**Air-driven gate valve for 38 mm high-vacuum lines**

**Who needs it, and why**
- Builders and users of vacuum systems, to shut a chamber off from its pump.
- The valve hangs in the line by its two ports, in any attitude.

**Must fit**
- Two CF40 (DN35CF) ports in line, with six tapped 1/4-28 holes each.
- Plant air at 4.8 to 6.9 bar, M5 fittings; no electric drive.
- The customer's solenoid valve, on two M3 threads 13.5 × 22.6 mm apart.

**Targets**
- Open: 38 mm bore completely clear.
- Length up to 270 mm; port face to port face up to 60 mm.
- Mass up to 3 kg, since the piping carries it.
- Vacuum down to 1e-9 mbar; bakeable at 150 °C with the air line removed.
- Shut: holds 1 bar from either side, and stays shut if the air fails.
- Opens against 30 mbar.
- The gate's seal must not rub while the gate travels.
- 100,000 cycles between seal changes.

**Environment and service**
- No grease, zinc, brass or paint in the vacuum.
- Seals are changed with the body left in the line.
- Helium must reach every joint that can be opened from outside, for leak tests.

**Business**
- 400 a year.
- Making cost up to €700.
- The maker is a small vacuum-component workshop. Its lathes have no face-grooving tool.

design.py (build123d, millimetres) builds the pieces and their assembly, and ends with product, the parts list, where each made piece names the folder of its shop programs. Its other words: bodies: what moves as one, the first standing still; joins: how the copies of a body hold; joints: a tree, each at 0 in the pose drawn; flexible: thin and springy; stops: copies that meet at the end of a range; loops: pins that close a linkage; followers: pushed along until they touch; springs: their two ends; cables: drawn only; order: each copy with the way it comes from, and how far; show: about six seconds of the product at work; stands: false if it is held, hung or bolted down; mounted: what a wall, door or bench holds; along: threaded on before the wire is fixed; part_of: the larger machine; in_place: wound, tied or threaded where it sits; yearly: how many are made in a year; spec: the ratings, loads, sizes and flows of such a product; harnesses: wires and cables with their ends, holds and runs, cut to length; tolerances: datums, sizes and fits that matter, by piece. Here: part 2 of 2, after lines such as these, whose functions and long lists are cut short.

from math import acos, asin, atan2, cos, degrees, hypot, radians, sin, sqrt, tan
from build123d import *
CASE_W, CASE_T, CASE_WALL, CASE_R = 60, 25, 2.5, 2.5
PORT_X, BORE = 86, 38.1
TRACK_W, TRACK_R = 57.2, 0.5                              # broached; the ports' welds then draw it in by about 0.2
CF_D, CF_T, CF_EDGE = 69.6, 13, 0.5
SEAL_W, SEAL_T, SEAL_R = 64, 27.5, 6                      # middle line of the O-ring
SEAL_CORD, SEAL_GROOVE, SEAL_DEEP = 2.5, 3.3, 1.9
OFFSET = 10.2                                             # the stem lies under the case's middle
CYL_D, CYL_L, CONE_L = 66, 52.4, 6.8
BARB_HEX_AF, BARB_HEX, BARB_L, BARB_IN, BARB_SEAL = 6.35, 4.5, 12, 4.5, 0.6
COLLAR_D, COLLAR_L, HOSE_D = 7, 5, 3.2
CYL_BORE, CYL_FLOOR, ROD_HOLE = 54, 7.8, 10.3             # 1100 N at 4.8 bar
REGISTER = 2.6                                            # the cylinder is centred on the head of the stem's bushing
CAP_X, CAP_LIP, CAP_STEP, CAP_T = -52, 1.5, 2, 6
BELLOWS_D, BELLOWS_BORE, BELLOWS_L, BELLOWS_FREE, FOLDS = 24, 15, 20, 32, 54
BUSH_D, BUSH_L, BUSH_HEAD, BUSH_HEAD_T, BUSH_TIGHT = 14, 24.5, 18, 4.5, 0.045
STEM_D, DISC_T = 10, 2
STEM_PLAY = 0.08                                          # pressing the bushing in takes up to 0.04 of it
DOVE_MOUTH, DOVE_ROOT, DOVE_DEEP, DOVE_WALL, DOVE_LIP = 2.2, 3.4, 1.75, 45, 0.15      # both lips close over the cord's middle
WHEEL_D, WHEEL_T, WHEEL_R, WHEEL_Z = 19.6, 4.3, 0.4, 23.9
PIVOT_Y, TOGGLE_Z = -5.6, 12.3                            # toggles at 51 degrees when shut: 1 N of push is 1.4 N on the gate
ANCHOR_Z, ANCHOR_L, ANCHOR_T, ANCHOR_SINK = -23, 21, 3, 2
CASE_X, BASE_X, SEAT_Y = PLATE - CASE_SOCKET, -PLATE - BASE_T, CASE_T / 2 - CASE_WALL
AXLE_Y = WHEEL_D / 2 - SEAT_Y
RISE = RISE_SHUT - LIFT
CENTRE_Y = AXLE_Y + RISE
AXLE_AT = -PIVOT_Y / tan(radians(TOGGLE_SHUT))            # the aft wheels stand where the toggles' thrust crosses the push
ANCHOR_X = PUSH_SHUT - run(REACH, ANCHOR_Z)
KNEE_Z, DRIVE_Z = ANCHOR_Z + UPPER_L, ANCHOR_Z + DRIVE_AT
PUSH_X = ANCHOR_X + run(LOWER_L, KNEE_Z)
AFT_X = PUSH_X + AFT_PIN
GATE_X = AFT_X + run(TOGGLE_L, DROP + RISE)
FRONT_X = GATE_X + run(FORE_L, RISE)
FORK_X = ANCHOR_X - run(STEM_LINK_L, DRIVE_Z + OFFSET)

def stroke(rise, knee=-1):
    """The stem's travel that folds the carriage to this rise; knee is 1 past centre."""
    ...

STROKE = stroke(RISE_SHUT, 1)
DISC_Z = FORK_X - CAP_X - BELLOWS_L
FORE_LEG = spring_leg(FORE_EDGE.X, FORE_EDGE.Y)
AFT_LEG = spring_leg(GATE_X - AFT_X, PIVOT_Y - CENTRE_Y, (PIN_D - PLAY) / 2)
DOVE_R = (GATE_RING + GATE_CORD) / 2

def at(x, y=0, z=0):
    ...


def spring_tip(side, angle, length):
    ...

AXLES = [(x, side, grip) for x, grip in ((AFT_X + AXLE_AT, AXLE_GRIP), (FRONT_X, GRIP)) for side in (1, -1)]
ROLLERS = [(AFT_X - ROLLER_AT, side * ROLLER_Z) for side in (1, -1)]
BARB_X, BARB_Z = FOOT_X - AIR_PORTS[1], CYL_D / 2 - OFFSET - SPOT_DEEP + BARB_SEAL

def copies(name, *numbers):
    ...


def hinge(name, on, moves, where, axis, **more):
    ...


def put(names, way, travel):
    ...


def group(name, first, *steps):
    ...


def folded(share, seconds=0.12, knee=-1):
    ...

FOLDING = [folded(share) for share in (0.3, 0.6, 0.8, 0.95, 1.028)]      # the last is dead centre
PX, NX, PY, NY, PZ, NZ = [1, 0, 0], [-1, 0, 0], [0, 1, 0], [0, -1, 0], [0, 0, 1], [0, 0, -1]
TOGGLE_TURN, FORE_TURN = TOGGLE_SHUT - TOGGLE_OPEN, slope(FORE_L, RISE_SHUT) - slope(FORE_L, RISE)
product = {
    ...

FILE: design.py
    "joins": [
        # TIG butt welds, right through the wall under an argon purge, so that no crevice is left
        ["Case-1", "End wall-1", "weld"], ["Bonnet tube-1", "Bonnet plate-1", "weld"], ["Bonnet tube-1", "Bonnet cap-1", "weld"],
        # TIG from inside, without filler; four stitches at the rim of each port carry the piping's loads
        *[["Case-1", n, "weld"] for n in ("Seat flange-1", "Port flange-1", "Body flange-1")],
        *[[f"Port stitch-{n}", to, "weld"] for n in range(1, 9) for to in ("Case-1", "Port flange-1" if n < 5 else "Seat flange-1")],
        # the base from below, in its hole, so that no bead lies under the screws' heads
        ["Stand pipe-1", "Pipe base-1", "weld"], ["Stand pipe-1", "Pipe flange-1", "weld"],
        *[[n, to, "weld"] for n in copies("Pipe stitch", 1, 2, 3) for to in ("Stand pipe-1", "Pipe flange-1")],
        ["Bellows-1", "Bonnet cap-1", "weld"],
        ["Guide bushing-1", "Bonnet cap-1", "press"], *[[n, "Body flange-1", "press"] for n in copies("Dowel", 1, 2)],
        ["Hose collar-1", "Hose barb-1", "press"],      # it squeezes the hose onto the barb
    ],
    "joints": [
        # air holds it open; shut, the knee past centre holds it without air
        {"name": "stroke", "type": "slide", "on": "frame", "moves": "stem", "at": at(CAP_X, 0, -OFFSET), "axis": PX, "range": [0, STROKE]},
        hinge("swing", "frame", "upper links", at(ANCHOR_X, 0, ANCHOR_Z), PY),
        hinge("drive", "upper links", "stem link", at(ANCHOR_X, 0, DRIVE_Z), PY),
        hinge("knee", "upper links", "lower link", at(ANCHOR_X, 0, KNEE_Z), PY),
        {"name": "travel", "type": "slide", "on": "frame", "moves": "aft carriage", "at": at(AFT_X + AXLE_AT, AXLE_Y), "axis": PX},
        hinge("fold", "aft carriage", "toggle 1", at(AFT_X, PIVOT_Y, TOGGLE_Z), PZ, range=[0, FOLDING[-1]["move"]["fold"]], after={"stroke": stroke(RISE)}),
        hinge("fold 2", "aft carriage", "toggle 2", at(AFT_X, PIVOT_Y, -TOGGLE_Z), PZ),
        hinge("centre", "toggle 1", "fore carriage", at(GATE_X, CENTRE_Y, TOGGLE_Z), PZ),
        hinge("rock", "fore carriage", "gate", at(GATE_X, CENTRE_Y), PZ, range=[0, FORE_TURN]),
        *[hinge(f"wheel {n}", "aft carriage" if x < FRONT_X else "fore carriage", f"wheel {n}", at(x, AXLE_Y, s * WHEEL_Z), PZ)
          for n, (x, s, _) in enumerate(AXLES, 1)],
        *[hinge(f"roller {n}", "aft carriage", f"roller {n}", at(x, 0, z), PY) for n, (x, z) in enumerate(ROLLERS, 1)],
    ],
    "loops": [
        {"between": ["stem link", "stem"], "at": at(FORK_X, 0, -OFFSET), "axis": PY},
        {"between": ["lower link", "aft carriage"], "at": at(PUSH_X), "axis": PY},
        {"between": ["toggle 2", "fore carriage"], "at": at(GATE_X, CENTRE_Y, -TOGGLE_Z), "axis": PZ},
        {"between": ["frame", "wheel 3"], "type": "slot", "at": at(FRONT_X, AXLE_Y, WHEEL_Z), "axis": PZ, "along": PX},
    ],
    "followers": [{"joint": "rock", "between": ["Gate-1", "Aft carriage-1"], "toward": 1}],
    "stops": [{"joint": "stroke", "at": 0, "between": ["Piston-1", "Lid-1"]},
              {"joint": "stroke", "at": STROKE, "between": ["Piston-1", "Cylinder-1"]}],
    "springs": [{"copy": "Bellows-1", "from": ["frame", at(CAP_X, 0, -OFFSET)], "to": ["stem", at(CAP_X + BELLOWS_L, 0, -OFFSET)]},
                {"copy": "Gate spring-1", "from": ["fore carriage", spring_tip(1, *FORE_LEG)], "to": ["aft carriage", spring_tip(-1, *AFT_LEG)]}],
    "harnesses": [{
        "name": "Closing air",      # the user's four-way valve feeds this hose and the empty port, which opens
        "ends": {"barb": {"on": "Hose barb-1", "drawn": "Hose barb-1", "by": "fitting", "at": at(BARB_X, 0, BARB_Z + BARB_L), "out": PZ},
                 "supply": {"by": "open", "at": at(BARB_X + 9, 42, -8), "out": [0, -0.2, 1]}},
        "runs": [["barb", 100, at(BARB_X + 2, 12, 53), at(BARB_X + 7, 32, 25), "supply"]],
        "cables": [{"kind": "yellow PU hose 3.2x1.6", "d": HOSE_D, "from": "barb", "to": "supply"}]}],
    "order": [
        {"put": ["Case-1"]}, put("End wall-1", PX, 10), put("Body flange-1", NX, 10), put("Seat flange-1", PY, 10), put("Port flange-1", NY, 10),
        put(copies("Port stitch", 1, 2, 3, 4), NY, 20), put(copies("Port stitch", 5, 6, 7, 8), PY, 20),
        put(copies("Dowel", 1, 2), NX, 10), put("Bonnet O-ring-1", NX, 10),
        group("aft carriage", "Aft carriage-1", put(["Lower link-1", *copies("Side roller", 1, 2)], NX, 20),
              put(copies("Link pin", 6, 9, 10), PY, 20), put(copies("Clip", 6, 15, 16), NX, 15)),
        group("carriage", "Gate-1", put("Gate O-ring-1", PY, 10), put("Fore carriage-1", NY, 20), put("Gate spring-1", NY, 20),
              put(copies("Toggle link", 1, 2), NY, 20), put("Centre pin-1", PZ, 50), put(copies("Clip", 11, 12), NY, 15),
              put("@aft carriage", NX, 40), put("Centre pin-2", PZ, 50), put(copies("Clip", 13, 14), NY, 15),
              put(copies("Wheel", 1, 3), PZ, 10), put(["Aft axle-1", "Link pin-7"], PZ, 20),
              put(copies("Wheel", 2, 4), NZ, 10), put(["Aft axle-2", "Link pin-8"], NZ, 20), put(copies("Clip", 7, 8, 9, 10), NY, 15)),
        group("stem seal", "Stem-1", put("Bellows-1", NX, 80), put("Bonnet cap-1", NX, 60),
              put("Stem link-1", PX, 15), put("Link pin-1", PY, 25), put("Clip-1", PX, 15), put("Bonnet tube-1", PX, 70)),
        group("mechanism", "Bonnet plate-1", put("@stem seal", NX, 30), put("Guide bushing-1", NX, 80),
              put("Anchor shim-1", PX, 15), put("Anchor-1", PX, 15), put(copies("Anchor screw", 1, 2), PX, 20),
              put("@carriage", PY, 40), put("Upper link-1", NY, 30), put("Upper link-2", PY, 30),
              put(copies("Link pin", 2, 3, 4, 5), PY, 35), put(copies("Clip", 2, 3, 4, 5), PX, 8)),
        put("@mechanism", NX, 90),      # shut by hand, gauged, and withdrawn once for the anchor's shim
        group("cylinder", "Cylinder-1", put("Rod O-ring-1", PX, 15)),
        group("actuator", "Pipe base-1", put("Stand pipe-1", NX, 10), put(copies("Pipe stitch", 1, 2, 3), NX, 10),
              put("Pipe flange-1", NX, 10), put("@cylinder", NX, 10),
              {"put": copies("Cylinder screw", 1, 2, 3), "path": [[12, 0, 0], [0, 40, 0]]},
              {"put": copies("Cylinder screw", 4, 5, 6), "path": [[12, 0, 0], [0, -40, 0]]}),
        put("@actuator", NX, 100), put("Bracket-1", PZ, 30), put(copies("Washer", 1, 2), NX, 5),
        {"put": copies("Bonnet screw", 1, 3, 5, 6, 7), "path": [[-28, 0, 0], [0, 40, 0]]},
        {"put": copies("Bonnet screw", 2, 4, 8, 9, 10), "path": [[-28, 0, 0], [0, -40, 0]]},
        group("piston", "Piston-1", put("Piston O-ring-1", NX, 20), put("Rod O-ring-2", PX, 10), {"put": ["Guide strip-1"], "in_place": "wound"}),
        put("@piston", NX, 35), put("Piston lock nut-1", NX, 20), put("Lid gasket-1", NX, 10), put("Lid-1", NX, 15),
        put("Barb washer-1", PZ, 10), put("Hose barb-1", PZ, 10), put("Hose collar-1", PZ, 15),
    ],
    # The stem alone drives it: the carriage rolls to the end wall, then folds against its spring and locks.
    "show": [folded(0, 2), *FOLDING, folded(1, knee=1), folded(1, 0.6, 1), *FOLDING[::-1], folded(0),
             {"move": {"stroke": 0, "fold": 0}, "seconds": 2}],
    "spec": {
        "mates": [[n, "CF40 flange", at(PORT_X, s * (CASE_T / 2 + CF_T)), [0, s, 0]] for n, s in (("Port flange-1", -1), ("Seat flange-1", 1))],
        "vacuum": ["Case-1", "End wall-1", "Port flange-1", "Seat flange-1", "Body flange-1", "Bonnet plate-1", "Bonnet tube-1",
                   "Bonnet cap-1", "Bellows-1", "Stem-1", "Gate-1"],      # the walls; linkage and carriage are in vacuum too
        "mbar": 1e-9, "bake_c": 150, "bar": 6.9, "grams": 2700,
        "flows": [{"of": "vacuum", "bar": 1, "in": at(PORT_X, -CASE_T + 2), "out": at(PORT_X, CASE_T - 2), "bore": 38,
                   "open": {"stroke": 0}, "shut": {"stroke": STROKE, "fold": TOGGLE_TURN}}],
        "work": [{"drive": "stroke", "by": "fluid", "out": "travel", "travel": 42, "rated": 1100}],
        "loads": [{"in": "Cylinder-1", "bar": 6.9}, {"on": "Gate-1", "newtons": 140, "way": NY}],
    },
    "tolerances": {
        "Case": {"features": [{"at": [-CF_D / 2, 0, -SEAT_Y], "place": 0.03},      # the tracks
                              *[{"at": [-CF_D / 2, s * TRACK_W / 2, 0], "place": 0.02} for s in (1, -1)]]},
        "Seat flange": {"features": [{"at": [DOVE_R, 0, -CF_T - CASE_WALL], "place": 0.03, "ra": 0.8}]},
        "Gate": {"features": [{"at": [0, DOVE_R, -DOVE_DEEP], "place": 0.03, "ra": 0.8}]},
        "Body flange": {"features": [{"at": [0, SEAL_T / 2, SEAL_DEEP], "place": 0.03, "ra": 0.8}]},
        "Bonnet plate": {"features": [{"at": [0, SEAL_T / 2, 0], "place": 0.05, "ra": 0.8}]},
        "Stem": {"features": [{"at": [0, (STEM_D - STEM_PLAY) / 2, DISC_Z + BUSH_L], "size": "h7", "ra": 0.8}]},
        "Cylinder": {"features": [{"at": [0, CYL_BORE / 2, CYL_L / 2], "size": "H8", "ra": 0.8}, {"at": [0, BUSH_HEAD / 2, REGISTER / 2], "size": "H8"}]},
        "Bonnet cap": {"features": [{"at": [0, BUSH_D / 2, CAP_T / 2], "size": "H7"}]},
        "Guide bushing": {"features": [{"at": [0, (BUSH_D + BUSH_TIGHT) / 2, -CAP_T / 2], "size": "js7"}]},
    },
    "stands": False, "mounted": ["Port flange-1", "Seat flange-1"], "part_of": "vacuum system",
}
